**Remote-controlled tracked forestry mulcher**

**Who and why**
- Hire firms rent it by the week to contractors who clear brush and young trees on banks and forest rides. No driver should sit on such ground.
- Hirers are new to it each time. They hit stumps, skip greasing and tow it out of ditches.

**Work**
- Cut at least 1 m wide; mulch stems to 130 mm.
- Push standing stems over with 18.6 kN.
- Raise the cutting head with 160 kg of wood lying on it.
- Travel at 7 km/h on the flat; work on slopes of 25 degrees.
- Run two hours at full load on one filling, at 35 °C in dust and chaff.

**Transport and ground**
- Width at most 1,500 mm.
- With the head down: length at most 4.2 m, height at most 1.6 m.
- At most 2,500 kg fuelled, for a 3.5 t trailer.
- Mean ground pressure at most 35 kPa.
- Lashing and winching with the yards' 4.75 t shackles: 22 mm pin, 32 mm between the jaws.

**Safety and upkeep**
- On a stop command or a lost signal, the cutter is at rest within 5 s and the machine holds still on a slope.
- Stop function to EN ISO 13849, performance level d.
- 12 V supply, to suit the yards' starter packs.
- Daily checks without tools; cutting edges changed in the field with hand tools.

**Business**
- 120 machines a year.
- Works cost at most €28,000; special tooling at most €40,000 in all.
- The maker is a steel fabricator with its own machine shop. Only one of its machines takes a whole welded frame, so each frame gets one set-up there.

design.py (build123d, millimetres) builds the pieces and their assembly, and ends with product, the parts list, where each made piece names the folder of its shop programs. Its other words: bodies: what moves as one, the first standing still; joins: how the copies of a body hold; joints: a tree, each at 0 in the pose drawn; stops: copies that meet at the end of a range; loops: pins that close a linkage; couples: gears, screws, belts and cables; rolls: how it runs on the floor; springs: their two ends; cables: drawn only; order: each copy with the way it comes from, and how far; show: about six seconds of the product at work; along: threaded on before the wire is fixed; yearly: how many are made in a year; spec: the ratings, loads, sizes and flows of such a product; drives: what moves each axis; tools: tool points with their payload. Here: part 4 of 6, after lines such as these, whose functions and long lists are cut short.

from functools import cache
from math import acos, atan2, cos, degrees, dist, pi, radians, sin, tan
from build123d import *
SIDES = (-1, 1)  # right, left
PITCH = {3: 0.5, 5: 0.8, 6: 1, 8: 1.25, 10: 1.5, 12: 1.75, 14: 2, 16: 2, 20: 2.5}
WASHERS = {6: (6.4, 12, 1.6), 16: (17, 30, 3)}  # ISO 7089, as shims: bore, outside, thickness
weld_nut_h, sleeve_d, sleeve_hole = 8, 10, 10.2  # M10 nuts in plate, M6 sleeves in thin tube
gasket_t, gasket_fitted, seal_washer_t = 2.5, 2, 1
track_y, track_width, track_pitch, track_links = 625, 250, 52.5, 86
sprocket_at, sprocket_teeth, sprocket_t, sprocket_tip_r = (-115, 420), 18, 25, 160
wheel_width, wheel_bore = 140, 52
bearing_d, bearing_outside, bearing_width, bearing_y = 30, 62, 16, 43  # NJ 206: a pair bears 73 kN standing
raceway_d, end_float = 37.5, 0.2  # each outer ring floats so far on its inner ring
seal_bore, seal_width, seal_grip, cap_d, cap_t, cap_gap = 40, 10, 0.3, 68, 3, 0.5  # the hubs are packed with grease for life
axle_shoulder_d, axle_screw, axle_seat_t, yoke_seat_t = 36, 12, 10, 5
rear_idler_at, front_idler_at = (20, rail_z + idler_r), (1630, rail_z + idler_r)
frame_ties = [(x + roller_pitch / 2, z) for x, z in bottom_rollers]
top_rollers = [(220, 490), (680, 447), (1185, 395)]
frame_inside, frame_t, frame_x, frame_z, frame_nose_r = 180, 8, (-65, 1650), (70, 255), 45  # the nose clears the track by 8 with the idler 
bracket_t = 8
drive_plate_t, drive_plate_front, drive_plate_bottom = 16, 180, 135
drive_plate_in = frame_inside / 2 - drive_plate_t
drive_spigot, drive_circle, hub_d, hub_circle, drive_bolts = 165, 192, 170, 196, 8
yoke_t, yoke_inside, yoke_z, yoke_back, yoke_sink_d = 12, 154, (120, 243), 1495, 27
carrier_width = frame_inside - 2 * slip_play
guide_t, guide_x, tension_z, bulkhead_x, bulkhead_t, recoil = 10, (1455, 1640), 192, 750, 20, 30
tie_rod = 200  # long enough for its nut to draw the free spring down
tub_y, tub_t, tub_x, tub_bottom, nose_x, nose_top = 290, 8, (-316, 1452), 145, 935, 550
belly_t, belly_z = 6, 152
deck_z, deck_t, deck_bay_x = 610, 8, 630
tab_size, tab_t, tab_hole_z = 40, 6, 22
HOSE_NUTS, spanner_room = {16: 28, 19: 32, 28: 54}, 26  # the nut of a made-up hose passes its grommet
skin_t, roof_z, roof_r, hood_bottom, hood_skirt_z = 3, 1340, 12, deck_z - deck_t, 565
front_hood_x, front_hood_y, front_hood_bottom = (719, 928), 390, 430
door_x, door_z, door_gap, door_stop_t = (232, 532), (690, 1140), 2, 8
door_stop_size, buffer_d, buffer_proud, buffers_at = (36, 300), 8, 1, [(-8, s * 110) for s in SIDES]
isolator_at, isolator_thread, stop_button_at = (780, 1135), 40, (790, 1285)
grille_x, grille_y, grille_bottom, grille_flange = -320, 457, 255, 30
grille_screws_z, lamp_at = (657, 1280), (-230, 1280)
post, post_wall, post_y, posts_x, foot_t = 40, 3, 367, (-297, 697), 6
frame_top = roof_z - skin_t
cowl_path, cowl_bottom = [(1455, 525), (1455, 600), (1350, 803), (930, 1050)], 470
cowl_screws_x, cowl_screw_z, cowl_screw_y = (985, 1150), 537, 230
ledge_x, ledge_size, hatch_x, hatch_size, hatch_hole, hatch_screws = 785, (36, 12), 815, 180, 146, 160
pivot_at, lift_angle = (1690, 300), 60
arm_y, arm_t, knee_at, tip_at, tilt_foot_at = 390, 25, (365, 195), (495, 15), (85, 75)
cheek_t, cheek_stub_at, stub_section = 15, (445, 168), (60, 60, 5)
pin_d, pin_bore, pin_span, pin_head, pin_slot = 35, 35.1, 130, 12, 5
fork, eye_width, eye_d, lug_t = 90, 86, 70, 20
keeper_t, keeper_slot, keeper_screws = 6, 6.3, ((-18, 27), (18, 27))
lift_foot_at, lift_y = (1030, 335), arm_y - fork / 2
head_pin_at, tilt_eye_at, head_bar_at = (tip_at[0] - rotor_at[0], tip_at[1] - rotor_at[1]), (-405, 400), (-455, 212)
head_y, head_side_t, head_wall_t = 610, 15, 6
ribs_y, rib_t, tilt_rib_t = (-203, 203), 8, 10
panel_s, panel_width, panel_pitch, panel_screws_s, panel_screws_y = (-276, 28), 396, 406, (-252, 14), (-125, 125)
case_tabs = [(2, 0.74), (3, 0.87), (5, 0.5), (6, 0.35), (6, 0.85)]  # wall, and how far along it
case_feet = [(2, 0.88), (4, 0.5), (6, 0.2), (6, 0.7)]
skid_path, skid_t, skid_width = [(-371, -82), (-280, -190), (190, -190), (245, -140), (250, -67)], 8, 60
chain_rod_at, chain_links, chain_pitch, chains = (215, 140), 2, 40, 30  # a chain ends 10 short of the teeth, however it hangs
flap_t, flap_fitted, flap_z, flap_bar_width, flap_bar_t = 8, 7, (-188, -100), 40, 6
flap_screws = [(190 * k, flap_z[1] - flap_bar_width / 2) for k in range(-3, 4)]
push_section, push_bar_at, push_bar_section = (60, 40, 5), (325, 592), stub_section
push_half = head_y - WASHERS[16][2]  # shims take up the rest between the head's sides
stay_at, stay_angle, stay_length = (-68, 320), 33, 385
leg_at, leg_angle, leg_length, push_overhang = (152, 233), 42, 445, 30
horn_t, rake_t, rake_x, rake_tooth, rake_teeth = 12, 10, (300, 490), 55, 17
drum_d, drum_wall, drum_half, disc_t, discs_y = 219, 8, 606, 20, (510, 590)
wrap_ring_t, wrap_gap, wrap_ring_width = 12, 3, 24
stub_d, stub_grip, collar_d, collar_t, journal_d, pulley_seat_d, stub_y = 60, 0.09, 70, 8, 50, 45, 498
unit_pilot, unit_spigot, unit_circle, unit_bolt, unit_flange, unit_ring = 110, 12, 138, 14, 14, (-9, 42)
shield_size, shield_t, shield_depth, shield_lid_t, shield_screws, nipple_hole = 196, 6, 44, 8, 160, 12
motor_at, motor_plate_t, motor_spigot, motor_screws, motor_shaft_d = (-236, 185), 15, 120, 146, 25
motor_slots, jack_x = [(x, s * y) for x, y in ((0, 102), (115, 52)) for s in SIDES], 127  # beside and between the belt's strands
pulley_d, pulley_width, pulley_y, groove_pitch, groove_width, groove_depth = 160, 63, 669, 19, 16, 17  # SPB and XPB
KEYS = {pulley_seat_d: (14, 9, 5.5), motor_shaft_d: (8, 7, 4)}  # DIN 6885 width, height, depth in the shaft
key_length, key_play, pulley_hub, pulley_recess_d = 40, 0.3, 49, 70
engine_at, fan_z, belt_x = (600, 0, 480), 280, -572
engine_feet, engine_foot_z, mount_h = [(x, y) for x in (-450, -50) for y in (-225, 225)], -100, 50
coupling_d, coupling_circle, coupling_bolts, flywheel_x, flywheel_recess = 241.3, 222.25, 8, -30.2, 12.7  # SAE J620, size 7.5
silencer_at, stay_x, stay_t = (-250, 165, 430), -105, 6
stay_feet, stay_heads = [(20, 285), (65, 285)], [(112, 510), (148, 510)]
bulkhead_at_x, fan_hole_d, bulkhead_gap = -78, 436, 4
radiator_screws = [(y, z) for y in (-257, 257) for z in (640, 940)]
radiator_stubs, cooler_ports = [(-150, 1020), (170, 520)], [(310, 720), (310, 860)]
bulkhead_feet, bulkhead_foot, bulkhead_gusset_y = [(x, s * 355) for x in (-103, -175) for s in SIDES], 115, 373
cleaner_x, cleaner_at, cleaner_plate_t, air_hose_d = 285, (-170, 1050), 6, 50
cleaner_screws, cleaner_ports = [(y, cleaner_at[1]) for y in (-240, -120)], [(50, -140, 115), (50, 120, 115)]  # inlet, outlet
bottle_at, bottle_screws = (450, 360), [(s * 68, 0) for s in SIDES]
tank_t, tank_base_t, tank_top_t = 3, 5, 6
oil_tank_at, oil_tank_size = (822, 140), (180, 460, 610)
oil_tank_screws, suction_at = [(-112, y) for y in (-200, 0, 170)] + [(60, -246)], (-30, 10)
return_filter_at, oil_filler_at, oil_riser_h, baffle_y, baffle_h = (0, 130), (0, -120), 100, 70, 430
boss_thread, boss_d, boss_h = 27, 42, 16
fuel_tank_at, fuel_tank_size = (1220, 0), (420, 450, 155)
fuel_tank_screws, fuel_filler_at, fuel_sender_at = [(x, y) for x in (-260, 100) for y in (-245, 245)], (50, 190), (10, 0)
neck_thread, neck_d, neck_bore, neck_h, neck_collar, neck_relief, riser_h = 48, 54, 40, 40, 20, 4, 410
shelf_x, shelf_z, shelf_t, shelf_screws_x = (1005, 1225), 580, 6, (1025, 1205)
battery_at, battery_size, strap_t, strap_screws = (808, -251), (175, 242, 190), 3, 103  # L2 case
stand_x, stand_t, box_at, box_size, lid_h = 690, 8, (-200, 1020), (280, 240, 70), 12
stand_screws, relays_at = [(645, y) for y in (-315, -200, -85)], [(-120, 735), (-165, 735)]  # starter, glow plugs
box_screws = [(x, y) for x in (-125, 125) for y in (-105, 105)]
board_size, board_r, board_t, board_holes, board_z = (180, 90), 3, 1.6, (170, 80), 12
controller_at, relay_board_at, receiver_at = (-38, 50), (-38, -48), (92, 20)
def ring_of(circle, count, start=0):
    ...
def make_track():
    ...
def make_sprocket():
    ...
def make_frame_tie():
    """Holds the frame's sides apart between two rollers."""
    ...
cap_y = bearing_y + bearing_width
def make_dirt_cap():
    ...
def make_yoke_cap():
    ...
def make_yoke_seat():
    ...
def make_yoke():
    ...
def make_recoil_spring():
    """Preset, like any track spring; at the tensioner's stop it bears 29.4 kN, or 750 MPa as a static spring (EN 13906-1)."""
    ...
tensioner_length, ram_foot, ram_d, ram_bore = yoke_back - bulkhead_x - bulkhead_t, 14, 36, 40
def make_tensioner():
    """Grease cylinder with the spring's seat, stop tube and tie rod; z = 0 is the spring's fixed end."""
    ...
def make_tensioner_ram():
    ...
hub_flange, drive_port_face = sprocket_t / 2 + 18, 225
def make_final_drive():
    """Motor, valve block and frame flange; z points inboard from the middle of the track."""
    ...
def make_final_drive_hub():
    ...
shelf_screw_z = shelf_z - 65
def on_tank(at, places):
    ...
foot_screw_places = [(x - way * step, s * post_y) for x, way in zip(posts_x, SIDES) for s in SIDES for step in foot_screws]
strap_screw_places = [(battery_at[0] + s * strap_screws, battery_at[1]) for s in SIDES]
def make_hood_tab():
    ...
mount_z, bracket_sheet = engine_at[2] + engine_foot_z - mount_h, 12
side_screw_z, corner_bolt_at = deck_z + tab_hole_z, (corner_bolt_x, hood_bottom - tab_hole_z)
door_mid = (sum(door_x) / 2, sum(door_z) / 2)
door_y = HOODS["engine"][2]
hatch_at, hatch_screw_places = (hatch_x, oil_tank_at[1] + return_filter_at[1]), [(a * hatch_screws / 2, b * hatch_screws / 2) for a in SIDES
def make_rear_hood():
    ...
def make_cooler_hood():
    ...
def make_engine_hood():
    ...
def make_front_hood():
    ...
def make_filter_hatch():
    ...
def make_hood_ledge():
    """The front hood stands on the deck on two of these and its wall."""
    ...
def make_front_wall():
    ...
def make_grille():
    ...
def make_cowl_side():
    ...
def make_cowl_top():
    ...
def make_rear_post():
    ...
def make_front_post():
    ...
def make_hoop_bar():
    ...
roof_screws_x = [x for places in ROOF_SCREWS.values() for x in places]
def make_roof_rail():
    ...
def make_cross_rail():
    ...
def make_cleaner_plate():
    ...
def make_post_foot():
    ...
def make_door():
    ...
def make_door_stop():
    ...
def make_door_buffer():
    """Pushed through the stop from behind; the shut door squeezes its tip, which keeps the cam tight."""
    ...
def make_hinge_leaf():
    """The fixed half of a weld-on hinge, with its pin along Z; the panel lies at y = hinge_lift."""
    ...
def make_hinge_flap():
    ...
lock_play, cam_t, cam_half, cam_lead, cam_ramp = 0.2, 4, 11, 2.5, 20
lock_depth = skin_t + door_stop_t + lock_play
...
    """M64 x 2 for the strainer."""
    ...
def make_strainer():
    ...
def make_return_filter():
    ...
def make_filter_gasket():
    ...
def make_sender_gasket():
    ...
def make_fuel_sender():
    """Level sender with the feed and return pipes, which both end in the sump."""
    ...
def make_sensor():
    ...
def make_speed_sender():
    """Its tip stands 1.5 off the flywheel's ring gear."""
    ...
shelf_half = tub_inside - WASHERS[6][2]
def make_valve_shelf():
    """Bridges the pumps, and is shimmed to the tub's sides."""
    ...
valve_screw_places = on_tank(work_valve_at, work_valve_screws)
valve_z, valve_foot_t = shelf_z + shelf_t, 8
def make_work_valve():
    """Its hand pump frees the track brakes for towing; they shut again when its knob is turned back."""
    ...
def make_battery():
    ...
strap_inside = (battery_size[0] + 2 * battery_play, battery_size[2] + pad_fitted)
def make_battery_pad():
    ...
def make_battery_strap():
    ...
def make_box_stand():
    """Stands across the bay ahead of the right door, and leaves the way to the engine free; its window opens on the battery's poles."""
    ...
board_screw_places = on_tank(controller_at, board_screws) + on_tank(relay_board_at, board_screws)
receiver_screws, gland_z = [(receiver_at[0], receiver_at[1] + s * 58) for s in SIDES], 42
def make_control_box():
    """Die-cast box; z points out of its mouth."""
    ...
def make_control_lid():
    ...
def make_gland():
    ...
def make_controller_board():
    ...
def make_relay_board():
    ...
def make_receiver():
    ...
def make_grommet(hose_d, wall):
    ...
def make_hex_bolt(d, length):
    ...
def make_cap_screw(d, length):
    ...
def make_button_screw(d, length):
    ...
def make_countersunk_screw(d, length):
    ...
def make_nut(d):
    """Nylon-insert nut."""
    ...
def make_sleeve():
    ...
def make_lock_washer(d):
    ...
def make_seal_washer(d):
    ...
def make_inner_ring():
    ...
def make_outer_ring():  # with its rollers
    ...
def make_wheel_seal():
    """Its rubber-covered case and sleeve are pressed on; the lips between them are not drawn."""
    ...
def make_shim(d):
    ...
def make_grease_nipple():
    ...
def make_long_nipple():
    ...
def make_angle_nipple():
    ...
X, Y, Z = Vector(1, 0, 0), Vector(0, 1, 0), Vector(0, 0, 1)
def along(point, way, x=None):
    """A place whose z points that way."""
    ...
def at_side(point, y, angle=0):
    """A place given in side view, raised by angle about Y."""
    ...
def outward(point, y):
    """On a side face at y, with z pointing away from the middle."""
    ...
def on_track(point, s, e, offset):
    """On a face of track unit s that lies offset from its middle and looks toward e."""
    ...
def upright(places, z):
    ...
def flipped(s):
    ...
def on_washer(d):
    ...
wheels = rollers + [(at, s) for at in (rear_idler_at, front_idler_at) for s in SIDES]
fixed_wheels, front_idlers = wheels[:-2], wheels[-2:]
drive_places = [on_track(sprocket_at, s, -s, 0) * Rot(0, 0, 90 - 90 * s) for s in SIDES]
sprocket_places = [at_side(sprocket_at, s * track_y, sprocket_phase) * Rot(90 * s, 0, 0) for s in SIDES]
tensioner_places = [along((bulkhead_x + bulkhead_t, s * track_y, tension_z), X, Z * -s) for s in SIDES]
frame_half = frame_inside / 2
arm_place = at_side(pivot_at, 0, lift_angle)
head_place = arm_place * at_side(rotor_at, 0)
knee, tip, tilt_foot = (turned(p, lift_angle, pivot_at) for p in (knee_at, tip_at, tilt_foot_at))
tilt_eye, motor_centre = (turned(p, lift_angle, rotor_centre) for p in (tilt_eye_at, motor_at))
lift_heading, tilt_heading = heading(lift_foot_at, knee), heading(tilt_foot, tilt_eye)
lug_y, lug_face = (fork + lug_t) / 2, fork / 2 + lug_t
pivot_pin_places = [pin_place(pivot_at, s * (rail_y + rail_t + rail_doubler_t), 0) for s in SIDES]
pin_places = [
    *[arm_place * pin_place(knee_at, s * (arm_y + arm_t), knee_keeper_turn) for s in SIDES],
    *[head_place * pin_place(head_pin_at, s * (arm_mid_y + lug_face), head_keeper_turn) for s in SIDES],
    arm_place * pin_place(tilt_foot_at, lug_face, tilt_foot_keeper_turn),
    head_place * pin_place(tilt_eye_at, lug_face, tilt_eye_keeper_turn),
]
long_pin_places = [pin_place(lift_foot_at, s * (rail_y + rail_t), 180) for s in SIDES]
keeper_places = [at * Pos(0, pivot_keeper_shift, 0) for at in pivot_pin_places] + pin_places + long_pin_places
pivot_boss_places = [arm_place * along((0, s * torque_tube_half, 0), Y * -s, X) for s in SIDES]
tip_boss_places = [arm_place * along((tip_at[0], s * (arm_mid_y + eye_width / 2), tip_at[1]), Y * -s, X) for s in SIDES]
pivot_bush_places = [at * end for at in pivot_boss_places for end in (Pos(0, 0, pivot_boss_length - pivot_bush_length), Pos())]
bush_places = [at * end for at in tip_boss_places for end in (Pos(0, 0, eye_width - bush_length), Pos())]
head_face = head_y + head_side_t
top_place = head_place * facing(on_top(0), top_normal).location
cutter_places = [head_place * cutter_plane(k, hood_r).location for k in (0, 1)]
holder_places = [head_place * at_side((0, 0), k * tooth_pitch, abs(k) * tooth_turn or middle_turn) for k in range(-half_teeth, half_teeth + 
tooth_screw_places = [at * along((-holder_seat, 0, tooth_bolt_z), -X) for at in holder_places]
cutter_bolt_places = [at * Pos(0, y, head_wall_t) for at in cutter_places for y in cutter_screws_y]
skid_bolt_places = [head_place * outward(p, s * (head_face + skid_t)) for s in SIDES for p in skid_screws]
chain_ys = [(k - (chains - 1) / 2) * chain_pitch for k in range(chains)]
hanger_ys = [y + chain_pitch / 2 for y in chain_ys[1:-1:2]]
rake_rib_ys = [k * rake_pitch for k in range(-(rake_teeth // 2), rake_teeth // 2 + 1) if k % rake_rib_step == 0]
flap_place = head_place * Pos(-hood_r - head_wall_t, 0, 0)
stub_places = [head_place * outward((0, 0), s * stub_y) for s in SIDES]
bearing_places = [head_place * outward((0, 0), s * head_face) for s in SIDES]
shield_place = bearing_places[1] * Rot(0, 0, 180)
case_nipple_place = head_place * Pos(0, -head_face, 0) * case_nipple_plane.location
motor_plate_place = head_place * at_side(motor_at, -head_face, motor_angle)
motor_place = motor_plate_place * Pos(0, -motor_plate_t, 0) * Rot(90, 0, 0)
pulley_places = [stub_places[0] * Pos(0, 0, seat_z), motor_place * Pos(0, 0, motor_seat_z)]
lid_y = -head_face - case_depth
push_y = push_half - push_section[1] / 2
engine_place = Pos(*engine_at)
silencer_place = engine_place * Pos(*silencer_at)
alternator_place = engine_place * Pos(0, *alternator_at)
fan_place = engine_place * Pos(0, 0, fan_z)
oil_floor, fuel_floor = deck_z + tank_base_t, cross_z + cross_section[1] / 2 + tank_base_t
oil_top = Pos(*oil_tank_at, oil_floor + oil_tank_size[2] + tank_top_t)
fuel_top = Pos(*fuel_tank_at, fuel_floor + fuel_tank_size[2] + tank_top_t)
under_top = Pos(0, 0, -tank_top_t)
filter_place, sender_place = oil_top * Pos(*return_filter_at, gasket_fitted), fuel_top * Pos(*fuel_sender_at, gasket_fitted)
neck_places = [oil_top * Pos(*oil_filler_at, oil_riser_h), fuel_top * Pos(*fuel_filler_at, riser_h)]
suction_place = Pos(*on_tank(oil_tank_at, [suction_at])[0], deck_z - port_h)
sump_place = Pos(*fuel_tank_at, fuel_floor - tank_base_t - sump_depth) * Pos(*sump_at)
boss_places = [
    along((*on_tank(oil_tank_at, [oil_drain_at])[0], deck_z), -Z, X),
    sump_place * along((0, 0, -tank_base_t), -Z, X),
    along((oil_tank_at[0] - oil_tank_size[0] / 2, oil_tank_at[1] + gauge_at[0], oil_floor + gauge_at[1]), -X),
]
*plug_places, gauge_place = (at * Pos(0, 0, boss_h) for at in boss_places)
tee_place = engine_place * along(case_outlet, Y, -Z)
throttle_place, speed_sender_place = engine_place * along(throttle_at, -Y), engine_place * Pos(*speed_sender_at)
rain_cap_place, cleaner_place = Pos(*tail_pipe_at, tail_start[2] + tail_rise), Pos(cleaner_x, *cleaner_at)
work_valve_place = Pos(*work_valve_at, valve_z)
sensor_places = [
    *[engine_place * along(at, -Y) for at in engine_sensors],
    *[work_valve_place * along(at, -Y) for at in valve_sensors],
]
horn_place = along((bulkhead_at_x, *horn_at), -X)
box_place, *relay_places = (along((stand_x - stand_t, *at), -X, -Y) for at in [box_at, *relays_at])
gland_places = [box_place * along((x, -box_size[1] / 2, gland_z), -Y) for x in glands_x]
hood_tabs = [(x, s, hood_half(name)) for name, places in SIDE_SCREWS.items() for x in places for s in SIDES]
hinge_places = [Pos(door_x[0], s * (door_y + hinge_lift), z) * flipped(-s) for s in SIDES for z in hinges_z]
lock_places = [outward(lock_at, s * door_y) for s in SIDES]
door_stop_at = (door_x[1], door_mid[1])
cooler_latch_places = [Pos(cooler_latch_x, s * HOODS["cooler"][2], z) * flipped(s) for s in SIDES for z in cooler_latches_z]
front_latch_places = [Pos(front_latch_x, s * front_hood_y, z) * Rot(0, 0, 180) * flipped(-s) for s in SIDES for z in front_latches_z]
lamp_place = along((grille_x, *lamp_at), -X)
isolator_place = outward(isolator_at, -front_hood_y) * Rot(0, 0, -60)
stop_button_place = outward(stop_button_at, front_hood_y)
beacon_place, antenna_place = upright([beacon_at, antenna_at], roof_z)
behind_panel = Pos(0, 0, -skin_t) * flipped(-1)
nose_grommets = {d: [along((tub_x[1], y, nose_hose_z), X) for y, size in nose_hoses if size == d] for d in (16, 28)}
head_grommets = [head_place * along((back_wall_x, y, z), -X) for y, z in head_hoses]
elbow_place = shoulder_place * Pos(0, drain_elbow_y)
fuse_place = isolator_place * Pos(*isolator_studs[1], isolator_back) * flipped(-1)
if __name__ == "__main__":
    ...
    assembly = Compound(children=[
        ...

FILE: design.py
        *[on_track(at, s, e, bearing_y - end_float) * make_outer_ring() for at, s in wheels for e in SIDES],  # Outer ring
        *[on_track(at, s, e, bearing_y) * make_inner_ring() for at, s in wheels for e in SIDES],  # Inner ring
        *[on_track(at, s, e, wheel_width / 2 - seal_width) * make_wheel_seal() for at, s in wheels for e in SIDES],  # Wheel seal
        *[on_track(at, s, e, cap_y) * make_dirt_cap() for at, s in fixed_wheels for e in SIDES],  # Dirt cap
        *[on_track(at, s, e, cap_y) * make_yoke_cap() for at, s in front_idlers for e in SIDES],  # Yoke cap
        *[on_track(at, s, e, carrier_width / 2 + bracket_t if at in top_rollers else frame_half + frame_t) * make_hex_bolt(axle_screw, 30) for at, s in fixed_wheels for e in SIDES],  # Axle bolt
        *[on_track(at, s, 1, 0) * make_frame_tie() for s in SIDES for at in frame_ties],  # Frame tie
        *[on_track(at, s, e, frame_half + frame_t) * make_hex_bolt(axle_screw, 30) for s in SIDES for at in frame_ties for e in SIDES],  # Tie bolt
        *[on_track(at, s, e, yoke_inside / 2 + yoke_t) * make_countersunk_screw(axle_screw, 35) for at, s in front_idlers for e in SIDES],  # Yoke screw
        *[at_side(front_idler_at, s * track_y) * make_yoke() for s in SIDES],  # Yoke
        *[at_side(front_idler_at, s * track_y + e * (yoke_inside - yoke_seat_t) / 2, 90) * make_yoke_seat() for s in SIDES for e in SIDES],  # Yoke seat
        *[at * make_tensioner() for at in tensioner_places],  # Tensioner
        *[at * make_tensioner_ram() for at in tensioner_places],  # Tensioner ram
        *[at * make_recoil_spring() for at in tensioner_places],  # Recoil spring
        *[at * Pos(0, 0, -bulkhead_t) * flipped(-1) * make_nut(20) for at in tensioner_places],  # Tensioner nut
        *[at * Pos(0, 0, tensioner_length + yoke_t) * make_hex_bolt(16, 35) for at in tensioner_places],  # Tensioner bolt
        *[at * make_final_drive() for at in drive_places],  # Final drive
        *[at * make_final_drive_hub() for at in sprocket_places],  # Final drive hub
        *[at * Pos(*p, drive_plate_in + drive_plate_t) * make_hex_bolt(12, 30) for at in drive_places for p in ring_of(drive_circle, drive_bolts, 22.5)],  # Drive bolt
        *[at * make_sprocket() for at in sprocket_places],  # Sprocket
        *[at * Pos(*p, -sprocket_t / 2) * flipped(-1) * make_cap_screw(12, 40) for at in sprocket_places for p in ring_of(hub_circle, drive_bolts)],  # Sprocket screw
        *[Pos(0, s * track_y, 0) * make_track() for s in SIDES],  # Track
        arm_place * make_torque_tube(),  # Torque tube-1
        *[arm_place * Pos(0, s * arm_mid_y, 0) * make_arm() for s in SIDES],  # Arm
        *[at * make_pivot_boss() for at in pivot_boss_places],  # Pivot boss
        *[at * make_tip_boss() for at in tip_boss_places],  # Tip boss
        *[arm_place * at_side(cheek_stub_at, s * lift_y) * make_cheek_stub() for s in SIDES],  # Cheek stub
        *[arm_place * Pos(0, s * (arm_y - fork - cheek_t / 2), 0) * make_cheek() for s in SIDES],  # Cheek
        *[arm_place * Pos(0, s * lug_y, 0) * make_tilt_foot_lug() for s in SIDES],  # Tilt foot lug
        *[at * make_pivot_bush() for at in pivot_bush_places],  # Pivot bush
        *[at * make_bush() for at in bush_places],  # Bush
        *[at * make_pivot_pin() for at in pivot_pin_places],  # Pivot pin
        *[at * make_pin() for at in pin_places],  # Pin
        *[at * make_long_pin() for at in long_pin_places],  # Long pin
        *[at * make_keeper() for at in keeper_places],  # Keeper
        *[at * Pos(*p, keeper_t) * make_hex_bolt(8, 20) for at in keeper_places for p in keeper_screws],  # Keeper bolt
        *[at * Pos(0, 0, pin_head) * make_angle_nipple() for at in pivot_pin_places],  # Angle nipple
        *[at * Pos(0, 0, pin_head) * make_grease_nipple() for at in pin_places + long_pin_places],  # Grease nipple
        *[at_side(lift_foot_at, s * lift_y, lift_heading) * make_lift_barrel() for s in SIDES],  # Lift barrel
        *[at_side(knee, s * lift_y, lift_heading) * make_lift_rod() for s in SIDES],  # Lift rod
        at_side(tilt_foot, 0, tilt_heading) * make_tilt_barrel(),  # Tilt barrel-1
        at_side(tilt_eye, 0, tilt_heading) * make_tilt_rod(),  # Tilt rod-1
        head_place * make_rotor_hood(),  # Rotor hood-1
        head_place * make_back_wall(),  # Back wall-1
        top_place * Pos(-4, 0, 0) * make_lip_bar(),  # Lip bar-1
        *[head_place * Pos(0, y, 0) * make_head_rib() for y in ribs_y],  # Head rib
        *[head_place * Pos(0, s * lug_y, 0) * make_tilt_rib() for s in SIDES],  # Tilt rib
        head_place * Pos(0, -head_y - head_side_t / 2, 0) * make_drive_side(),  # Drive side-1
        head_place * Pos(0, head_y + head_side_t / 2, 0) * make_idle_side(),  # Idle side-1
        *[head_place * Pos(0, s * arm_mid_y + e * lug_y, 0) * make_head_lug() for s in SIDES for e in (s, -s)],  # Head lug
        *[head_place * Pos(0, s * lug_y, 0) * make_tilt_lug() for s in SIDES],  # Tilt lug
        head_place * at_side(head_bar_at, 0) * make_head_bar(),  # Head bar-1
        head_place * Pos(0, -head_face, 0) * make_rear_case_wall(),  # Rear case wall-1
        head_place * Pos(0, -head_face, 0) * make_front_case_wall(),  # Front case wall-1
        *[head_place * at_side(foot, lid_y, angle) * Rot(90, 0, 0) * make_hood_tab() for foot, angle in (case_tab(*tab) for tab in case_tabs)],  # Lid tab
        *[head_place * at_side(foot, -head_face - tab_t, angle) * Rot(90, 0, 0) * make_case_foot() for foot, angle in (case_tab(*tab) for tab in case_feet)],  # Case foot
        *[head_place * outward(p, -head_face - tab_t) * make_hex_bolt(8, 16) for p in case_screw_places],  # Case bolt
        case_nipple_place * make_grease_nipple(),  # Bearing nipple-1
        head_place * Pos(0, lid_y, 0) * make_belt_lid(),  # Belt lid-1
        *[head_place * outward(p, lid_y - skin_t) * make_button_screw(6, 10) for p in lid_screw_places],  # Lid screw
        *[top_place * Pos(0, k * panel_pitch, 0) * make_top_panel() for k in (-1, 0, 1)],  # Top panel
        *[top_place * Pos(s, y, skin_t) * make_button_screw(6, 10) for y in panel_screw_ys for s in panel_screws_s],  # Panel screw
        *[at * make_counter_cutter() for at in cutter_places],  # Counter cutter
        *[at * make_lock_washer(12) for at in cutter_bolt_places],  # Cutter washer
        *[at * on_washer(12) * make_hex_bolt(12, 20) for at in cutter_bolt_places],  # Cutter bolt
        *[head_place * Pos(0, s * (head_y + skid_width / 2), 0) * make_skid() for s in SIDES],  # Skid
        *[head_place * Pos(0, s * (head_face + skid_t / 2), 0) * make_skid_plate() for s in SIDES],  # Skid plate
        *[at * make_lock_washer(12) for at in skid_bolt_places],  # Skid washer
        *[at * on_washer(12) * make_hex_bolt(12, 25) for at in skid_bolt_places],  # Skid bolt
        flap_place * make_rear_flap(),  # Rear flap-1
        flap_place * Pos(-flap_fitted, 0, 0) * make_flap_bar(),  # Flap bar-1
        *[flap_place * along((-flap_fitted - flap_bar_t, *p), -X) * make_hex_bolt(8, 20) for p in flap_screws],  # Flap bolt
        *[head_place * Pos(0, y, 0) * make_chain_hanger() for y in hanger_ys],  # Chain hanger
        head_place * along((chain_rod_at[0], 0, chain_rod_at[1]), Y) * make_chain_rod(),  # Chain rod-1
        *[head_place * outward(chain_rod_at, s * head_face) * make_nut(12) for s in SIDES],  # Chain rod nut
        *[head_place * at_side(chain_rod_at, y, -lift_angle) * make_chain() for y in chain_ys],  # Chain
        *[head_place * at_side(stay_at, s * push_y, stay_angle) * make_push_stay() for s in SIDES],  # Push stay
        *[head_place * at_side(leg_at, s * push_y, leg_angle) * make_push_leg() for s in SIDES],  # Push leg
        *[head_place * at_side(p, s * push_y) * make_push_spacer() for p in (stay_at, leg_at) for s in SIDES],  # Push spacer
        head_place * at_side(push_bar_at, 0) * make_push_bar(),  # Push bar-1
        *[head_place * Pos(0, s * (push_half + horn_t / 2), 0) * make_push_horn() for s in SIDES],  # Push horn
        head_place * Pos(0, 0, push_bar_at[1] + push_bar_section[1] / 2) * make_push_rake(),  # Push rake-1
        *[head_place * Pos(0, y, 0) * make_rake_rib() for y in rake_rib_ys],  # Rake rib
        *[head_place * outward(p, s * push_half) * make_shim(16) for s in SIDES for p in (stay_at, leg_at)],  # Push shim
        *[head_place * outward(p, s * head_face) * make_hex_bolt(16, 80) for s in SIDES for p in (stay_at, leg_at)],  # Push bolt
        *[head_place * outward(p, s * (push_half - push_section[1])) * flipped(-1) * make_nut(16) for s in SIDES for p in (stay_at, leg_at)],  # Push nut
        head_place * make_drum(),  # Drum-1
        *[head_place * Pos(0, s * y, 0) * make_drum_disc() for s in SIDES for y in discs_y],  # Drum disc
        *[head_place * Pos(0, s * (head_y - wrap_ring_t / 2), 0) * make_wrap_ring() for s in SIDES],  # Wrap ring
        *[head_place * Pos(0, s * (head_y + wrap_ring_t / 2), 0) * make_slot_filler() for s in SIDES],  # Slot filler
        *[head_place * outward(p, s * head_face) * make_hex_bolt(8, 25) for s in SIDES for p in wrap_screws],  # Wrap ring bolt
        stub_places[0] * make_drive_stub(),  # Drive stub-1
        stub_places[1] * make_idle_stub(),  # Idle stub-1
        *[at * make_holder() for at in holder_places],  # Holder

        *[at * make_tooth() for at in holder_places],  # Tooth
        *[at * at_side(tip_seat, s * (tip_size[1] + 0.5) / 2) * make_carbide_tip() for at in holder_places for s in SIDES],  # Carbide tip
        *[at * make_lock_washer(16) for at in tooth_screw_places],  # Tooth washer
        *[at * on_washer(16) * make_cap_screw(16, 70) for at in tooth_screw_places],  # Tooth screw
        bearing_places[0] * make_flange_bearing(),  # Flange bearing-1
        bearing_places[0] * make_bearing_insert(),  # Bearing insert-1
        shield_place * make_floating_bearing(),  # Floating bearing-1
        bearing_places[1] * make_bearing_insert(),  # Floating insert-1
        *[at * Pos(*p, unit_flange) * make_hex_bolt(unit_bolt, 30) for at in bearing_places for p in unit_screws],  # Bearing bolt
        shield_place * make_shield_flange(),  # Shield flange-1
        shield_place * Pos(0, 0, shield_t) * make_shield_wall(),  # Shield wall-1
        shield_place * Pos(0, 0, shield_t + shield_depth) * make_shield_lid(),  # Shield lid-1
        *[shield_place * Pos(*p, shield_t) * make_hex_bolt(10, 20) for p in shield_screw_places],  # Shield bolt
        shield_place * along(grease_port[0], Y) * make_long_nipple(),  # Long nipple-1
        motor_plate_place * make_motor_plate(),  # Motor plate-1
        *[motor_place * Pos(*p) * make_lock_washer(10) for p in motor_slots],  # Motor plate washer
        *[motor_place * Pos(*p) * on_washer(10) * make_hex_bolt(10, 30) for p in motor_slots],  # Motor plate bolt
        motor_plate_place * Pos(jack_x, 0, 0) * make_jack_lug(),  # Jack lug-1
        motor_plate_place * along((motor_plate_front + jack_length, -jack_y, 0), X) * make_hex_bolt(10, jack_length),  # Jack bolt-1
        motor_place * make_rotor_motor(),  # Rotor motor-1
        motor_place * make_motor_shaft(),  # Motor shaft-1
        *[motor_place * Pos(*p, motor_flange_t) * make_hex_bolt(12, 30) for p in motor_screw_places],  # Motor bolt
        pulley_places[0] * make_rotor_pulley(),  # Rotor pulley-1
        pulley_places[1] * make_motor_pulley(),  # Motor pulley-1
        pulley_places[0] * Pos(0, pulley_seat_d / 2 - KEYS[pulley_seat_d][2], pulley_hub / 2 - 1) * make_rotor_key(),  # Rotor key-1
        pulley_places[1] * Pos(0, motor_shaft_d / 2 - KEYS[motor_shaft_d][2], pulley_hub / 2 - 1) * make_motor_key(),  # Motor key-1
        *[at * Pos(0, 0, pulley_hub) * make_end_washer() for at in pulley_places],  # End washer
        *[at * Pos(0, 0, pulley_hub + end_washer_t) * make_lock_washer(12) for at in pulley_places],  # Lock washer
        *[at * Pos(0, 0, pulley_hub + end_washer_t) * on_washer(12) * make_hex_bolt(12, 30) for at in pulley_places],  # End bolt
        head_place * Pos(0, -pulley_y - pulley_width / 2, 0) * make_rotor_belt(),  # Rotor belt-1
        *[at * make_grommet(HOSE_NUTS[28], belly_t) for at in nose_grommets[28] + head_grommets],  # Large grommet
        *[at * make_grommet(HOSE_NUTS[16], belly_t) for at in nose_grommets[16]],  # Small grommet
        elbow_place * make_drain_elbow(),  # Drain elbow-1
        elbow_place * Pos(0, 0, -head_wall_t) * flipped(-1) * make_panel_nut(22),  # Elbow nut-1
        *[Pos(engine_at[0] + x, y, mount_z) * make_engine_mount() for x, y in engine_feet],  # Engine mount
        engine_place * make_engine(),  # Engine-1
        engine_place * make_crankshaft(),  # Crankshaft-1
        *[engine_place * Pos(x, y, engine_foot_z + 14) * make_hex_bolt(12, 30) for x, y in engine_feet],  # Engine bolt
        fan_place * make_water_pump(),  # Water pump-1
        fan_place * make_fan(),  # Fan-1
        *[engine_place * along((engine_front - 12, *p), -X) * make_hex_bolt(8, 25) for p in water_pump_screws],  # Water pump bolt
        alternator_place * make_alternator(),  # Alternator-1
        alternator_place * make_alternator_rotor(),  # Alternator rotor-1
        *[engine_place * along((alternator_x - 12, *p), -X) * make_hex_bolt(8, 25) for p in alternator_screws],  # Alternator bolt
        engine_place * make_fan_belt(),  # Fan belt-1
        engine_place * make_coupling(),  # Coupling-1
        *[engine_place * along((flywheel_x + 8, *p), X) * make_hex_bolt(8, 20) for p in coupling_screws],  # Coupling bolt
        engine_place * along((0, 0, 0), X, Y) * make_pump_plate(),  # Pump plate-1
        *[engine_place * along((pump_x, *p), X) * make_hex_bolt(10, 35) for p in housing_screws],  # Pump plate bolt
        engine_place * make_pump_stack(),  # Pump stack-1
        engine_place * make_pump_shaft(),  # Pump shaft-1
        *[engine_place * along((pump_x + 14, *p), X) * make_hex_bolt(12, 30) for p in pump_screw_places],  # Pump bolt
        tee_place * make_return_tee(),  # Return tee-1
        silencer_place * make_silencer(),  # Silencer-1
        *[engine_place * Pos(*p, silencer_at[2] + 10) * make_hex_bolt(8, 20) for p in silencer_screws],  # Silencer bolt
        Pos(*tail_start) * make_tail_pipe(),  # Tail pipe-1
        rain_cap_place * make_rain_cap(),  # Rain cap-1
        rain_cap_place * make_rain_flap(),  # Rain flap-1
        engine_place * make_silencer_stay(),  # Silencer stay-1
        *[engine_place * along((stay_x + stay_t, *p), X) * make_hex_bolt(8, 16) for p in stay_feet + stay_heads],  # Stay bolt
        throttle_place * make_throttle_actuator(),  # Throttle actuator-1
        speed_sender_place * make_speed_sender(),  # Speed sender-1
        Pos(bulkhead_at_x, 0, 0) * make_cooler_bulkhead(),  # Cooler bulkhead-1
        *[Pos(bulkhead_at_x, s * bulkhead_gusset_y, deck_z + skin_t) * Rot(0, 0, 180) * make_bulkhead_gusset() for s in SIDES],  # Bulkhead gusset
        *[at * make_hex_bolt(8, 12) for at in upright(bulkhead_feet, deck_z + skin_t)],  # Bulkhead bolt
        *[along((bulkhead_at_x + skin_t, *p), X) * make_grommet(cooler_hose_d, skin_t) for p in cooler_ports],  # Cooler grommet
        *[along((bulkhead_at_x + skin_t, *p), X) * make_grommet(small_hose_d, skin_t) for p in (lamp_hole, overflow_hole)],  # Lamp grommet
        along((bulkhead_at_x + skin_t, *intake_hole), X) * make_grommet(air_hose_d, skin_t),  # Intake grommet-1
        Pos(bulkhead_at_x, 0, 0) * make_radiator(),  # Radiator-1
        *[along((bulkhead_at_x + skin_t, *p), X) * make_hex_bolt(8, 16) for p in radiator_screws],  # Radiator bolt
        *[along((bulkhead_at_x + skin_t, 0, fan_world_z), X, Y * -s) * make_fan_guard() for s in SIDES],  # Fan guard
        *[along((bulkhead_at_x + 2 * skin_t, *p), X) * make_hex_bolt(8, 20) for p in fan_guard_places],  # Fan guard bolt
        Pos(bulkhead_at_x, 0, 0) * make_oil_cooler(),  # Oil cooler-1
        *[along((bulkhead_at_x - radiator_depth - 10, *p), -X) * make_hex_bolt(8, 35) for p in radiator_screws],  # Cooler bolt
        cleaner_place * make_air_cleaner(),  # Air cleaner-1
        Pos(*bottle_at, deck_z) * make_coolant_bottle(),  # Coolant bottle-1
        *[at * make_hex_bolt(8, 12) for at in upright(on_tank(bottle_at, bottle_screws), deck_z + bottle_foot_t)],  # Bottle bolt
        horn_place * make_horn(),  # Horn-1
        along((bulkhead_at_x + skin_t, *horn_at), X) * make_hex_bolt(8, 16),  # Horn bolt-1
        *[along((cleaner_x - cleaner_plate_t, *p), -X) * make_hex_bolt(8, 16) for p in cleaner_screws],  # Cleaner bolt
        Pos(*oil_tank_at, deck_z) * make_oil_tank_base(),  # Oil tank base-1
        Pos(*oil_tank_at, oil_floor) * make_oil_tank_wall(),  # Oil tank wall-1
        Pos(*oil_tank_at, oil_floor) * Rot(0, 0, 180) * make_gauge_wall(),  # Gauge wall-1
        Pos(*oil_tank_at, oil_floor) * Pos(0, baffle_y, 0) * make_tank_baffle(),  # Tank baffle-1
        *[at * make_tank_boss() for at in boss_places],  # Tank boss
        *[at * make_drain_plug() for at in plug_places],  # Drain plug
        gauge_place * make_sight_glass(),  # Sight glass-1
        oil_top * Pos(*oil_filler_at) * make_oil_riser(),  # Oil riser-1
        oil_top * under_top * make_oil_tank_top(),  # Oil tank top-1
        suction_place * make_suction_port(),  # Suction port-1
        suction_place * make_strainer(),  # Strainer-1
        oil_top * Pos(*return_filter_at) * make_filter_gasket(),  # Filter gasket-1
        filter_place * make_return_filter(),  # Return filter-1
        *[filter_place * Pos(*p, filter_flange_t) * make_seal_washer(6) for p in filter_screws],  # Filter washer
        *[filter_place * Pos(*p, filter_flange_t + seal_washer_t) * make_hex_bolt(6, 20) for p in filter_screws],  # Filter bolt
        *[at * make_hex_bolt(8, 16) for at in upright(on_tank(oil_tank_at, oil_tank_screws), oil_floor)],  # Oil tank bolt
        Pos(*fuel_tank_at, fuel_floor - tank_base_t) * make_fuel_tank_base(),  # Fuel tank base-1
        *[Pos(*fuel_tank_at, fuel_floor) * Rot(0, 0, turn) * make_fuel_tank_wall() for turn in (0, 180)],  # Fuel tank wall
        sump_place * make_sump_wall(),  # Sump wall-1
        sump_place * Pos(0, 0, -tank_base_t) * make_sump_floor(),  # Sump floor-1
        fuel_top * under_top * make_fuel_tank_top(),  # Fuel tank top-1
        fuel_top * Pos(*fuel_filler_at) * make_filler_riser(),  # Filler riser-1
        fuel_top * Pos(*fuel_sender_at) * make_sender_gasket(),  # Sender gasket-1
        sender_place * make_fuel_sender(),  # Fuel sender-1
        *[sender_place * Pos(*p, sender_flange_t) * make_seal_washer(5) for p in sender_screws],  # Sender washer
        *[sender_place * Pos(*p, sender_flange_t + seal_washer_t) * make_hex_bolt(5, 12) for p in sender_screws],  # Sender bolt
        *[at * make_hex_bolt(6, 12) for at in upright(on_tank(fuel_tank_at, fuel_tank_screws), fuel_floor)],  # Fuel tank bolt
        *[at * make_filler_neck() for at in neck_places],  # Filler neck
        *[at * Pos(0, 0, neck_h) * make_filler_cap() for at in neck_places],  # Filler cap
        *[at * make_sensor() for at in sensor_places],  # Sensor
        Pos(0, 0, shelf_z) * make_valve_shelf(),  # Valve shelf-1
        *[outward((x, shelf_screw_z), s * shelf_half) * make_shim(6) for s in SIDES for x in shelf_screws_x],  # Shelf shim
        *[along((x, s * (shelf_half - shelf_t), shelf_screw_z), Y * -s) * make_hex_bolt(6, 14) for s in SIDES for x in shelf_screws_x],  # Shelf bolt
        work_valve_place * make_work_valve(),  # Work valve-1
        *[at * make_hex_bolt(6, 16) for at in upright(valve_screw_places, valve_z + valve_foot_t)],  # Valve bolt
        Pos(*battery_at, deck_z) * make_battery(),  # Battery-1
        Pos(*battery_at, deck_z) * make_battery_strap(),  # Battery strap-1
        Pos(*battery_at, deck_z + strap_inside[1]) * make_battery_pad(),  # Battery pad-1
        *[at * make_hex_bolt(8, 12) for at in upright(strap_screw_places, deck_z + strap_t)],  # Strap bolt
        make_box_stand(),  # Box stand-1
        *[at * make_hex_bolt(8, 16) for at in upright(stand_screws, deck_z + stand_t)],  # Stand bolt
        relay_places[0] * make_power_relay(),  # Starter relay-1
        relay_places[1] * make_power_relay(),  # Glow relay-1
        *[at * Pos(0, 0, 2) * make_button_screw(6, 10) for at in relay_places],  # Relay screw
        box_place * make_control_box(),  # Control box-1
        *[box_place * Pos(*p, -stand_t) * flipped(-1) * make_hex_bolt(6, 20) for p in box_screws],  # Box bolt
        box_place * Pos(*controller_at, board_z) * make_controller_board(),  # Controller board-1
        box_place * Pos(*relay_board_at, board_z) * make_relay_board(),  # Relay board-1
        *[box_place * Pos(*p, board_z + board_t) * make_button_screw(3, 8) for p in board_screw_places],  # Board screw
        box_place * Pos(*receiver_at, board_z) * make_receiver(),  # Receiver-1
        *[box_place * Pos(*p, board_z + 2) * make_button_screw(3, 8) for p in receiver_screws],  # Receiver screw
        *[at * make_gland() for at in gland_places],  # Gland
        box_place * Pos(0, 0, box_size[2]) * make_control_lid(),  # Control lid-1
        *[box_place * Pos(*p, box_size[2] + lid_h) * make_cap_screw(5, 25) for p in box_screws],  # Control lid screw
        *[Pos(posts_x[0], s * post_y, deck_z + foot_t) * Rot(0, 0, 90 - 90 * s) * make_rear_post() for s in SIDES],  # Rear post
        *[Pos(posts_x[1], s * post_y, deck_z + foot_t) * Rot(0, 0, 90 - 90 * s) * make_front_post() for s in SIDES],  # Front post
        *[Pos(x, 0, frame_top - post / 2) * make_hoop_bar() for x in posts_x],  # Hoop bar
        *[Pos(posts_x[0] + post / 2, s * post_y, frame_top - post / 2) * make_roof_rail() for s in SIDES],  # Roof rail
        Pos(cleaner_x - cleaner_plate_t - post / 2, 0, frame_top - post / 2) * make_cross_rail(),  # Cross rail-1
        Pos(cleaner_x, 0, 0) * make_cleaner_plate(),  # Cleaner plate-1
        *[Pos(x, s * post_y, frame_top - post) * make_sleeve() for s in SIDES for x in roof_screws_x],  # Roof sleeve
        *[along((posts_x[0] - post / 2, s * post_y, z), X) * make_sleeve() for s in SIDES for z in grille_screws_z],  # Post sleeve
        *[Pos(x, s * post_y, deck_z) * Rot(0, 0, 90 + 90 * way) * make_post_foot() for x, way in zip(posts_x, SIDES) for s in SIDES],  # Post foot
        *[at * make_hex_bolt(8, 16) for at in upright(foot_screw_places, deck_z + foot_t)],  # Foot bolt
        Pos(grille_x, 0, 0) * make_grille(),  # Grille-1
        *[along((grille_x, s * post_y, z), -X) * make_button_screw(6, 12) for s in SIDES for z in grille_screws_z],  # Grille screw
        make_rear_hood(),  # Rear hood-1
        make_cooler_hood(),  # Cooler hood-1
        make_engine_hood(),  # Engine hood-1
        make_front_hood(),  # Front hood-1
        Pos(front_hood_x[1], 0, 0) * make_front_wall(),  # Front wall-1
        *[Pos(ledge_x, s * (front_hood_y - skin_t - tab_t / 2), deck_z) * make_hood_ledge() for s in SIDES],  # Hood ledge
        Pos(*hatch_at, roof_z) * make_filter_hatch(),  # Filter hatch-1
        *[at * make_button_screw(5, 10) for at in upright(on_tank(hatch_at, hatch_screw_places), roof_z + skin_t)],  # Hatch screw
        *[Pos(x, s * post_y, roof_z) * make_button_screw(6, 12) for x in roof_screws_x for s in SIDES],  # Roof screw
        *[outward((x, side_screw_z), s * half) * make_button_screw(6, 10) for x, s, half in hood_tabs],  # Hood screw
        *[outward(corner_bolt_at, s * front_hood_y) * make_shim(6) for s in SIDES],  # Corner washer
        *[outward(corner_bolt_at, s * (front_hood_y + WASHERS[6][2])) * make_hex_bolt(6, 12) for s in SIDES],  # Corner bolt
        *[at * make_toggle_latch() for at in cooler_latch_places + front_latch_places],  # Toggle latch
        *[at * Pos(latch_reach, 0, 0) * make_tall_catch() for at in cooler_latch_places],  # Tall catch
        *[at * Pos(latch_reach, 0, 0) * make_low_catch() for at in front_latch_places],  # Low catch
        *[at_side(door_mid, s * (door_y - skin_t / 2)) * make_door() for s in SIDES],  # Door
        *[at_side(door_stop_at, s * (door_y - skin_t - door_stop_t / 2)) * make_door_stop() for s in SIDES],  # Door stop
        *[outward(p, s * (door_y - skin_t - door_stop_t)) * make_door_buffer() for s in SIDES for p in on_tank(door_stop_at, buffers_at)],  # Door buffer
        *[at * make_hinge_leaf() for at in hinge_places],  # Hinge leaf
        *[at * make_hinge_flap() for at in hinge_places],  # Hinge flap
        *[at * make_lock_body() for at in lock_places],  # Lock body
        *[at * make_lock_handle() for at in lock_places],  # Lock handle
        *[at * behind_panel * make_panel_nut(22) for at in lock_places + [stop_button_place]],  # Lock nut
        *[at * Pos(0, 0, -lock_depth - cam_t) * make_lock_cam() for at in lock_places],  # Lock cam
        *[at * Pos(0, 0, -lock_depth - cam_t) * flipped(-1) * make_button_screw(5, 10) for at in lock_places],  # Cam screw
        lamp_place * make_work_lamp(),  # Work lamp-1
        lamp_place * make_lamp_lens(),  # Lamp lens-1
        beacon_place * make_beacon(),  # Beacon-1
        antenna_place * make_antenna(),  # Antenna-1
        isolator_place * make_isolator(),  # Isolator-1
        stop_button_place * make_stop_button(),  # Stop button-1
        *[at * behind_panel * make_panel_nut(20) for at in (lamp_place, beacon_place, antenna_place)],  # Panel nut
        isolator_place * behind_panel * make_panel_nut(isolator_thread),  # Isolator nut-1
        fuse_place * make_stud_fuse(),  # Stud fuse-1
        isolator_place * Pos(*isolator_studs[0], isolator_back) * flipped(-1) * make_nut(8),  # Stud nut-1
        make_cowl_top(),  # Cowl top-1
        *[Pos(0, s * (tub_y + skin_t / 2), 0) * make_cowl_side() for s in SIDES],  # Cowl side
        *[outward((x, cowl_screw_z), s * (tub_y + skin_t)) * make_button_screw(6, 10) for s in SIDES for x in cowl_screws_x],  # Cowl screw
        *[along((cowl_path[0][0], s * cowl_screw_y, cowl_screw_z), X) * make_button_screw(6, 10) for s in SIDES],  # Nose screw
    ])

# ---------------------------------------------------------------- pieces

BLACK, ORANGE, HEAD_ORANGE, ZINC = "#1d1e20 paint", "#e5602a paint", "#ee8440 paint", "zinc steel"
S235, S355, C45, WEAR = "mild steel S235", "structural steel S355", "steel C45", "wear steel 450 HB"


def made(material, finish, *names):
    return {name: {"folder": name.lower().replace(" ", "_"), "material": material, "finish": finish} for name in names}


def standard(size, *names):
    return {name: {"bought": size} for name in names}


def unit(what, finish, material, grams, female=(), male=()):
    """A bought piece; its threads are (from, to, d) or (from, to, d, pitch)."""
    threads = [
        {"male": outside, "d": d, "pitch": fine[0] if fine else PITCH[d], "from": list(a), "to": list(b)}
        for outside, some in ((False, female), (True, male))
        for a, b, d, *fine in some
    ]
    return {"bought": what, "finish": finish, "material": material, "grams": grams, **({"threads": threads} if threads else {})}


def bore(places, top, bottom, d, *fine):
    return [((x, y, top), (x, y, bottom), d, *fine) for x, y in places]


MIDDLE = [(0, 0)]
WHEEL_BEARING, TENSIONER = "cylindrical roller bearing NJ 206 C3, 30 x 62 x 16", "grease cylinder 40 x 60 for track tension, with check valve and tie rod"
FINAL_DRIVE = "final drive: two-speed piston motor, 22 cc or, with pilot pressure at its range port, 11 cc; planetary gearbox 25:1, flushing valve and spring-applied disc brake"
LIFT_CYLINDER = "hydraulic cylinder 63/35 x 375, 200 bar, with a hose-burst valve on the rod side's port, and rod guard"
TILT_CYLINDER = "hydraulic cylinder 63/35 x 175, 200 bar, with a twin load-holding valve on the rod side's port, piped to the cap"
ROTOR_MOTOR = "plug-in hydraulic piston motor 30 cc, 320 bar, with flushing valve and crossover brake valve at 280 bar"
ROTOR_BEARING, FLOATING_BEARING = (f"piloted flange unit, {kind}: spherical roller bearing on a 50 mm taper sleeve, labyrinth seals, 3600 rpm" for kind in ("fixed", "floating"))
ENGINE = "diesel engine, three cylinders, 1.66 l, 36 kW at 3000 rpm, with 12 V starter, glow plugs, fuel solenoid and lagged turbocharger"
PUMPS = "closed-circuit variable piston pumps 28 + 14 + 14 cc, spring-centred, reliefs at 280 and 250 bar, a tow bypass screw on each 14 cc loop, one case with three leak oil inlets, five proportional coils 12 V 1.2 A, with gear pumps 11 + 5 cc, SAE B"
WATER_PUMP, ALTERNATOR, RAIN_CAP = "water pump with 420 mm suction fan", "alternator 14 V 55 A", "weld-on exhaust rain cap for a 45 mm pipe"
HINGE, LOCK, LAMP, CONTROL_BOX = "weld-on hinge 50 x 44", "keyed quarter-turn door lock with detent", "LED work lamp 12 V 18 W", "die-cast box 280 x 240 x 82, IP66, gasketed lid"
panel_neck = bore(MIDDLE, 0, -12, 20, 1.5)
boss_stud = bore(MIDDLE, 0, -14, boss_thread, 2)

# Screws that have no lock washer or lock nut are set with thread locker, which is not drawn
pieces = {
    **made(S355, BLACK, "Tub side", "Cross tube", "Nose tube", "Rail", "Rail doubler", "Tub boss", "Rail boss", "Outer frame side", "Inner frame side", "Drive plate", "Spring bulkhead", "Yoke", "Axle seat", "Yoke seat"),
    **made(S355, BLACK, "Nose lug", "Tail lug", "Tail tube"),
    **made(S235, BLACK, "Belly", "Deck", "Wing gusset", "Hood tab", "Battery stop", "Engine bracket", "Belly guard", "Guard bar", "Frame top", "Yoke guide", "Drive gusset", "Tub baffle"),
    **made(S235, BLACK, "Right carrier", "Left carrier", "Right inner carrier", "Left inner carrier", "Carrier nose", "Roller bracket", "Access cover"),
    **made(C45, BLACK, "Roller", "Sprocket"),
    **made("ductile iron", BLACK, "Idler"),
    **made(C45, "steel", "Axle", "Yoke axle"),
    **made("free-cutting steel 11SMnPb30", ZINC, "Dirt cap", "Yoke cap", "Frame tie"),
    **made("spring steel", BLACK, "Recoil spring"),
    **made(S355, BLACK, "Torque tube", "Arm", "Pivot boss", "Tip boss", "Cheek stub", "Cheek", "Tilt foot lug"),
    **made("phosphor bronze", "bronze", "Bush"),
    **made("alloy steel 42CrMo4", "blackened steel", "Pivot pin", "Pin", "Long pin"),
    **made(C45, "blackened steel", "Rotor pulley", "Motor pulley"),
    **made(S235, BLACK, "Keeper"),
    **made(WEAR, BLACK, "Rotor hood", "Skid", "Counter cutter"),
    **made(S355, BLACK, "Drive side", "Idle side", "Head lug", "Tilt lug", "Head bar", "Drum", "Drum disc", "Drive stub", "Idle stub", "Holder", "Tilt rib", "Chain hanger", "Wrap ring"),
    **made(S355, BLACK, "Slot filler", "Shield flange", "Shield wall", "Shield lid", "Push bar", "Push rake", "Rake rib"),
    **made(S235, BLACK, "Back wall", "Lip bar", "Head rib", "Flap bar", "Rear case wall", "Front case wall", "Case foot", "Skid plate", "Motor plate", "Jack lug"),
    **dict.fromkeys(("Lid tab", "Corner tab"), made(S235, BLACK, "Hood tab")["Hood tab"]),
    **made(S355, BLACK, "Push stay", "Push leg", "Push horn"),
    **made(S235, BLACK, "Push spacer"),
    **made(S235, HEAD_ORANGE, "Belt lid", "Top panel"),
    **made("alloy steel 42CrMo4", BLACK, "Tooth"),
    **made("alloy steel 42CrMo4", ZINC, "Chain rod"),
    **made("rubber NR", "black rubber", "Rear flap"),
    **made(S235, ZINC, "End washer", "Battery strap", "Lock cam", "Silencer stay"),
    **made(S235, BLACK, "Pump plate", "Cooler bulkhead", "Bulkhead gusset", "Valve shelf", "Box stand", "Rear post", "Front post", "Hoop bar", "Roof rail", "Post foot", "Cross rail", "Cleaner plate"),
    **made(S235, "dark grey paint", "Oil tank base", "Oil tank wall", "Oil tank top", "Suction port", "Fuel tank base", "Fuel tank wall", "Fuel tank top", "Filler riser", "Filler neck"),
    **made(S235, "dark grey paint", "Gauge wall", "Tank baffle", "Tank boss", "Oil riser", "Sump wall", "Sump floor"),
    **made("stainless steel 304", "stainless steel", "Tail pipe"),
    **made(S235, ORANGE, "Grille", "Rear hood", "Cooler hood", "Engine hood", "Front hood", "Front wall", "Door", "Door stop", "Cowl top", "Cowl side", "Hood ledge", "Filter hatch"),
    **made("FR4", "green", "Controller board", "Relay board"),
    **made("phosphor bronze", "bronze", "Pivot bush"),

    **standard("ISO7089 M6", "Shelf shim", "Corner washer"),
    **standard("ISO7089 M16", "Push shim"),
    **standard("ISO4017 M5x12", "Sender bolt"),
    **standard("ISO4017 M6x12", "Fuel tank bolt", "Corner bolt"),
    **standard("ISO4017 M6x14", "Shelf bolt"),
    **standard("ISO4017 M6x16", "Valve bolt"),
    **standard("ISO4017 M6x20", "Filter bolt", "Box bolt"),
    **standard("ISO4017 M8x12", "Bulkhead bolt", "Strap bolt", "Bottle bolt"),
    **standard("ISO4017 M8x16", "Cover bolt", "Radiator bolt", "Cleaner bolt", "Horn bolt", "Oil tank bolt", "Stand bolt", "Foot bolt", "Case bolt", "Stay bolt"),
    **standard("ISO4017 M8x20", "Keeper bolt", "Coupling bolt", "Silencer bolt", "Fan guard bolt", "Flap bolt"),
    **standard("ISO4017 M8x25", "Water pump bolt", "Alternator bolt", "Wrap ring bolt"),
    **standard("ISO4017 M8x35", "Cooler bolt"),
    **standard("ISO4017 M10x20", "Shield bolt"),
    **standard("ISO4017 M10x25", "Guard bolt", "Carrier bolt"),
    **standard("ISO4017 M10x30", "Motor plate bolt"),
    **standard("ISO4017 M10x35", "Pump plate bolt"),
    **standard("ISO4017 M10x80", "Jack bolt"),
    **standard("ISO4017 M12x20", "Cutter bolt"),
    **standard("ISO4017 M12x25", "Skid bolt"),
    **standard("ISO4017 M12x30", "Axle bolt", "Tie bolt", "Drive bolt", "End bolt", "Engine bolt", "Pump bolt", "Motor bolt"),
    **standard("ISO4017 M14x30", "Bearing bolt"),
    **standard("ISO4017 M16x35", "Tensioner bolt"),
    **standard("ISO4017 M16x80", "Push bolt"),
    **standard("ISO4762 M5x25", "Control lid screw"),
    **standard("ISO4762 M12x40", "Sprocket screw"),
    **standard("ISO4762 M16x70", "Tooth screw"),
    **standard("ISO7380 M3x8", "Board screw", "Receiver screw"),
    **standard("ISO7380 M5x10", "Cam screw", "Hatch screw"),
    **standard("ISO7380 M6x10", "Cowl screw", "Hood screw", "Lid screw", "Panel screw", "Nose screw", "Relay screw"),
    **standard("ISO7380 M6x12", "Grille screw", "Roof screw"),
    **standard("ISO10642 M12x35", "Yoke screw"),
    **standard("ISO7040 M8", "Stud nut"),
    **standard("ISO7040 M12", "Chain rod nut"),
    **standard("ISO7040 M16", "Push nut"),
    **standard("ISO7040 M20", "Tensioner nut"),
    **dict.fromkeys(("Roof sleeve", "Post sleeve"), unit("round coupling nut M6 x 40, unplated", BLACK, S235, 17, bore(MIDDLE, 0, post, 6))),
    **dict.fromkeys(("Lock washer", "Cutter washer", "Skid washer"), unit("wedge lock washer pair M12", ZINC, "steel", 3)),
    **dict.fromkeys(("Lock nut", "Elbow nut"), unit("panel nut M22 x 1.5", ZINC, "steel", 10, bore(MIDDLE, 0, 5, 22, 1.5))),
    "Carrier nut": unit("square weld nut DIN 928 M10, unplated", BLACK, S235, 13, bore(MIDDLE, 0, weld_nut_h, 10)),
    "Motor plate washer": unit("wide wedge lock washer pair M10", ZINC, "steel", 5),
    "Tooth washer": unit("wedge lock washer pair M16", ZINC, "steel", 7),
    "Filter washer": unit("copper sealing ring DIN 7603 A 6 x 10", "copper", "copper", 0.5),
    "Sender washer": unit("copper sealing ring DIN 7603 A 5 x 9", "copper", "copper", 0.4),
    "Filter gasket": unit("flat gasket of the return filter, 2.5 thick", "black rubber", "rubber NBR", 12),
    "Sender gasket": unit("five-hole fuel sender gasket, 2.5 thick", "black rubber", "rubber NBR", 8),
    "Battery pad": unit("self-adhesive sponge strip 30 x 6", "black rubber", "foam", 4),
    "Track": unit("rubber track 250 x 52.5 x 86, with steel cords and cores", "black rubber", "rubber NR", 88000),
    "Outer ring": unit(WHEEL_BEARING, "steel", "bearing steel", 150),
    "Inner ring": unit(WHEEL_BEARING, "steel", "bearing steel", 55),
    "Wheel seal": unit("cassette mud seal 40 x 62 x 10", "black rubber", "rubber NBR", 45),
    "Tensioner": unit(TENSIONER, "blackened steel", "steel", 7500, male=bore(MIDDLE, 0, -tie_rod, 20)),
    "Tensioner ram": unit(TENSIONER, "chrome", "steel", 1600, bore(MIDDLE, tensioner_length, tensioner_length - 32, 16)),
    "Final drive": unit(FINAL_DRIVE, BLACK, "cast iron", 21000, bore(ring_of(drive_circle, drive_bolts, 22.5), drive_plate_in, drive_plate_in - 24, 12)),
    "Final drive hub": unit(FINAL_DRIVE, BLACK, "cast iron", 15000, bore(ring_of(hub_circle, drive_bolts), sprocket_t / 2, hub_flange, 12)),
    **dict.fromkeys(("Grease nipple", "Bearing nipple"), unit("grease nipple DIN 71412 M10 x 1", ZINC, "steel", 7, male=bore(MIDDLE, 0, -5.5, 10, 1))),
    "Long nipple": unit("long grease nipple DIN 71412 M6, 40 overall", ZINC, "steel", 15, male=bore(MIDDLE, 0, -6, 6)),
    "Angle nipple": unit("grease nipple DIN 71412 C, 90 degrees, M10 x 1", ZINC, "steel", 13, male=bore(MIDDLE, 0, -5.5, 10, 1)),
    "Lift barrel": unit(LIFT_CYLINDER, "#e4e2dc paint", "steel", 10500),
    "Lift rod": unit(LIFT_CYLINDER, "#c4c2bc paint", "steel", 7500),
    "Tilt barrel": unit(TILT_CYLINDER, BLACK, "steel", 8500),
    "Tilt rod": unit(TILT_CYLINDER, "chrome", "steel", 5500),
    "Chain": unit("round steel chain 10 mm, two links", "blackened steel", "steel", 135),
    "Drain elbow": unit("bulkhead elbow 15 L, M22 x 1.5", ZINC, "steel", 190, male=bore(MIDDLE, 0, -30, 22, 1.5)),
    "Carbide tip": unit("tungsten carbide tip 21 x 18 x 8", "dark grey steel", "tungsten carbide", 38),
    "Flange bearing": unit(ROTOR_BEARING, "#2a4f8a paint", "cast iron", 2500),
    "Floating bearing": unit(FLOATING_BEARING, "#2a4f8a paint", "cast iron", 2400, [grease_port]),
    "Bearing insert": unit(ROTOR_BEARING, "steel", "bearing steel", 1000),
    "Floating insert": unit(FLOATING_BEARING, "steel", "bearing steel", 1000),
    "Rotor motor": unit(ROTOR_MOTOR, "dark grey paint", "cast iron", 12200),
    "Motor shaft": unit(ROTOR_MOTOR, "steel", "steel", 800, bore(MIDDLE, motor_seat_z + pulley_hub - 1, motor_seat_z + pulley_hub - 31, 12)),
    "Rotor key": unit("parallel key DIN 6885 A 14 x 9 x 40", "steel", "steel", 37),
    "Motor key": unit("parallel key DIN 6885 A 8 x 7 x 40", "steel", "steel", 17),
    "Rotor belt": unit("banded cogged V-belt 3 XPB 1080", "black rubber", "rubber CR", 750),
    "Large grommet": unit("grommet 56 x 66 x 6", "black rubber", "rubber NBR", 20),
    "Small grommet": unit("grommet 30 x 40 x 6", "black rubber", "rubber NBR", 12),
    "Cooler grommet": unit("grommet 30 x 40 x 3", "black rubber", "rubber NBR", 10),
    "Lamp grommet": unit("grommet 12 x 22 x 3", "black rubber", "rubber NBR", 4),
    "Intake grommet": unit("grommet 52 x 62 x 3", "black rubber", "rubber NBR", 16),
    "Door buffer": unit("push-in rubber buffer for an 8 mm hole", "black rubber", "rubber EPDM", 1),
    "Engine mount": unit("rubber engine mount 70 x 50, M12", "black rubber", "steel", 520, bore(MIDDLE, mount_h, mount_h - 20, 12), bore(MIDDLE, 0, -14, 12)),
    "Engine": unit(ENGINE, "#3b5670 paint", "cast iron", 165000, [(*thread, 1.5) if thread[2] in (12, 20) else thread for thread in engine_threads()]),
    "Crankshaft": unit(ENGINE, "steel", "steel", 32000, [((flywheel_x, y, z), (flywheel_x - 20, y, z), 8) for y, z in coupling_screws]),
    "Water pump": unit(WATER_PUMP, "aluminium", "aluminium", 1200),
    "Fan": unit(WATER_PUMP, "white plastic", "PA6-GF30", 2000),
    "Alternator": unit(ALTERNATOR, "aluminium", "steel", 3500),
    "Alternator rotor": unit(ALTERNATOR, "steel", "steel", 800),
    "Fan belt": unit("V-belt AVX13 x 1100", "black rubber", "rubber CR", 110),
    "Coupling": unit("elastic flywheel coupling SAE 7.5, splined hub", "dark grey steel", "steel", 3200),
    "Pump stack": unit(PUMPS, "dark grey paint", "cast iron", 42000, [(*case_thread, 2)]),
    "Pump shaft": unit(PUMPS, "steel", "steel", 450),
    "Silencer": unit("double-walled, lagged silencer with spark arrester, 130 x 300", "stainless steel", "stainless steel 304", 5500, silencer_threads),
    "Rain cap": unit(RAIN_CAP, "stainless steel", "stainless steel 304", 90),
    "Rain flap": unit(RAIN_CAP, "stainless steel", "stainless steel 304", 55),
    "Throttle actuator": unit("proportional governor solenoid 12 V 1.2 A, springs back to idle, M20 x 1.5", ZINC, "steel", 650, male=bore(MIDDLE, 0, -14, 20, 1.5)),
    "Speed sender": unit("Hall speed sender M12 x 1.5, 5 V", "brass", "brass", 70, male=bore(MIDDLE, 0, -28, 12, 1.5)),
    **dict.fromkeys(("Starter relay", "Glow relay"), unit("sealed power relay 12 V 70 A with 50 A fuse, coil 0.5 A", "black plastic", "PA6-GF30", 75)),
    "Coolant bottle": unit("coolant overflow bottle 1.2 l with level marks and foot", "white plastic", "PP", 260),
    "Return tee": unit("swivel run tee with O-ring, M27 x 2", ZINC, "steel", 280, male=boss_stud),
    "Drain plug": unit("magnetic drain plug with O-ring, M27 x 2", ZINC, "steel", 120, male=boss_stud),
    "Sight glass": unit("oil level sight plug with O-ring, M27 x 2", "aluminium", "aluminium", 30, male=boss_stud),
    "Radiator": unit("radiator 480 x 550 with fan cowl", "aluminium", "aluminium", 11000, radiator_threads()),
    "Fan guard": unit("half of a wire guard for a 420 mm fan", ZINC, "steel", 650),
    "Oil cooler": unit("oil cooler 470 x 400, 12 kW, with cold bypass", "aluminium", "aluminium", 10000),
    "Air cleaner": unit("cyclone air cleaner 6 inch with bands", "black plastic", "PP", 2200, [((0, y - cleaner_at[0], 0), (16, y - cleaner_at[0], 0), 8) for y, _ in cleaner_screws]),
    "Horn": unit("horn 12 V 3 A", "black paint", "steel", 220, bore(MIDDLE, 0, 16, 8)),
    "Strainer": unit("suction strainer 200 l/min with O-ring, shut-off cock and swivel elbow, M64 x 2", ZINC, "steel", 2300, male=bore(MIDDLE, 0, 20, suction_thread, 2)),
    "Return filter": unit("tank-top return filter 10 micron, 200 l/min, with bypass", "aluminium", "aluminium", 2100),
    "Fuel sender": unit("fuel level sender 0 to 190 ohm with feed and return pipes", ZINC, "stainless steel 304", 350),
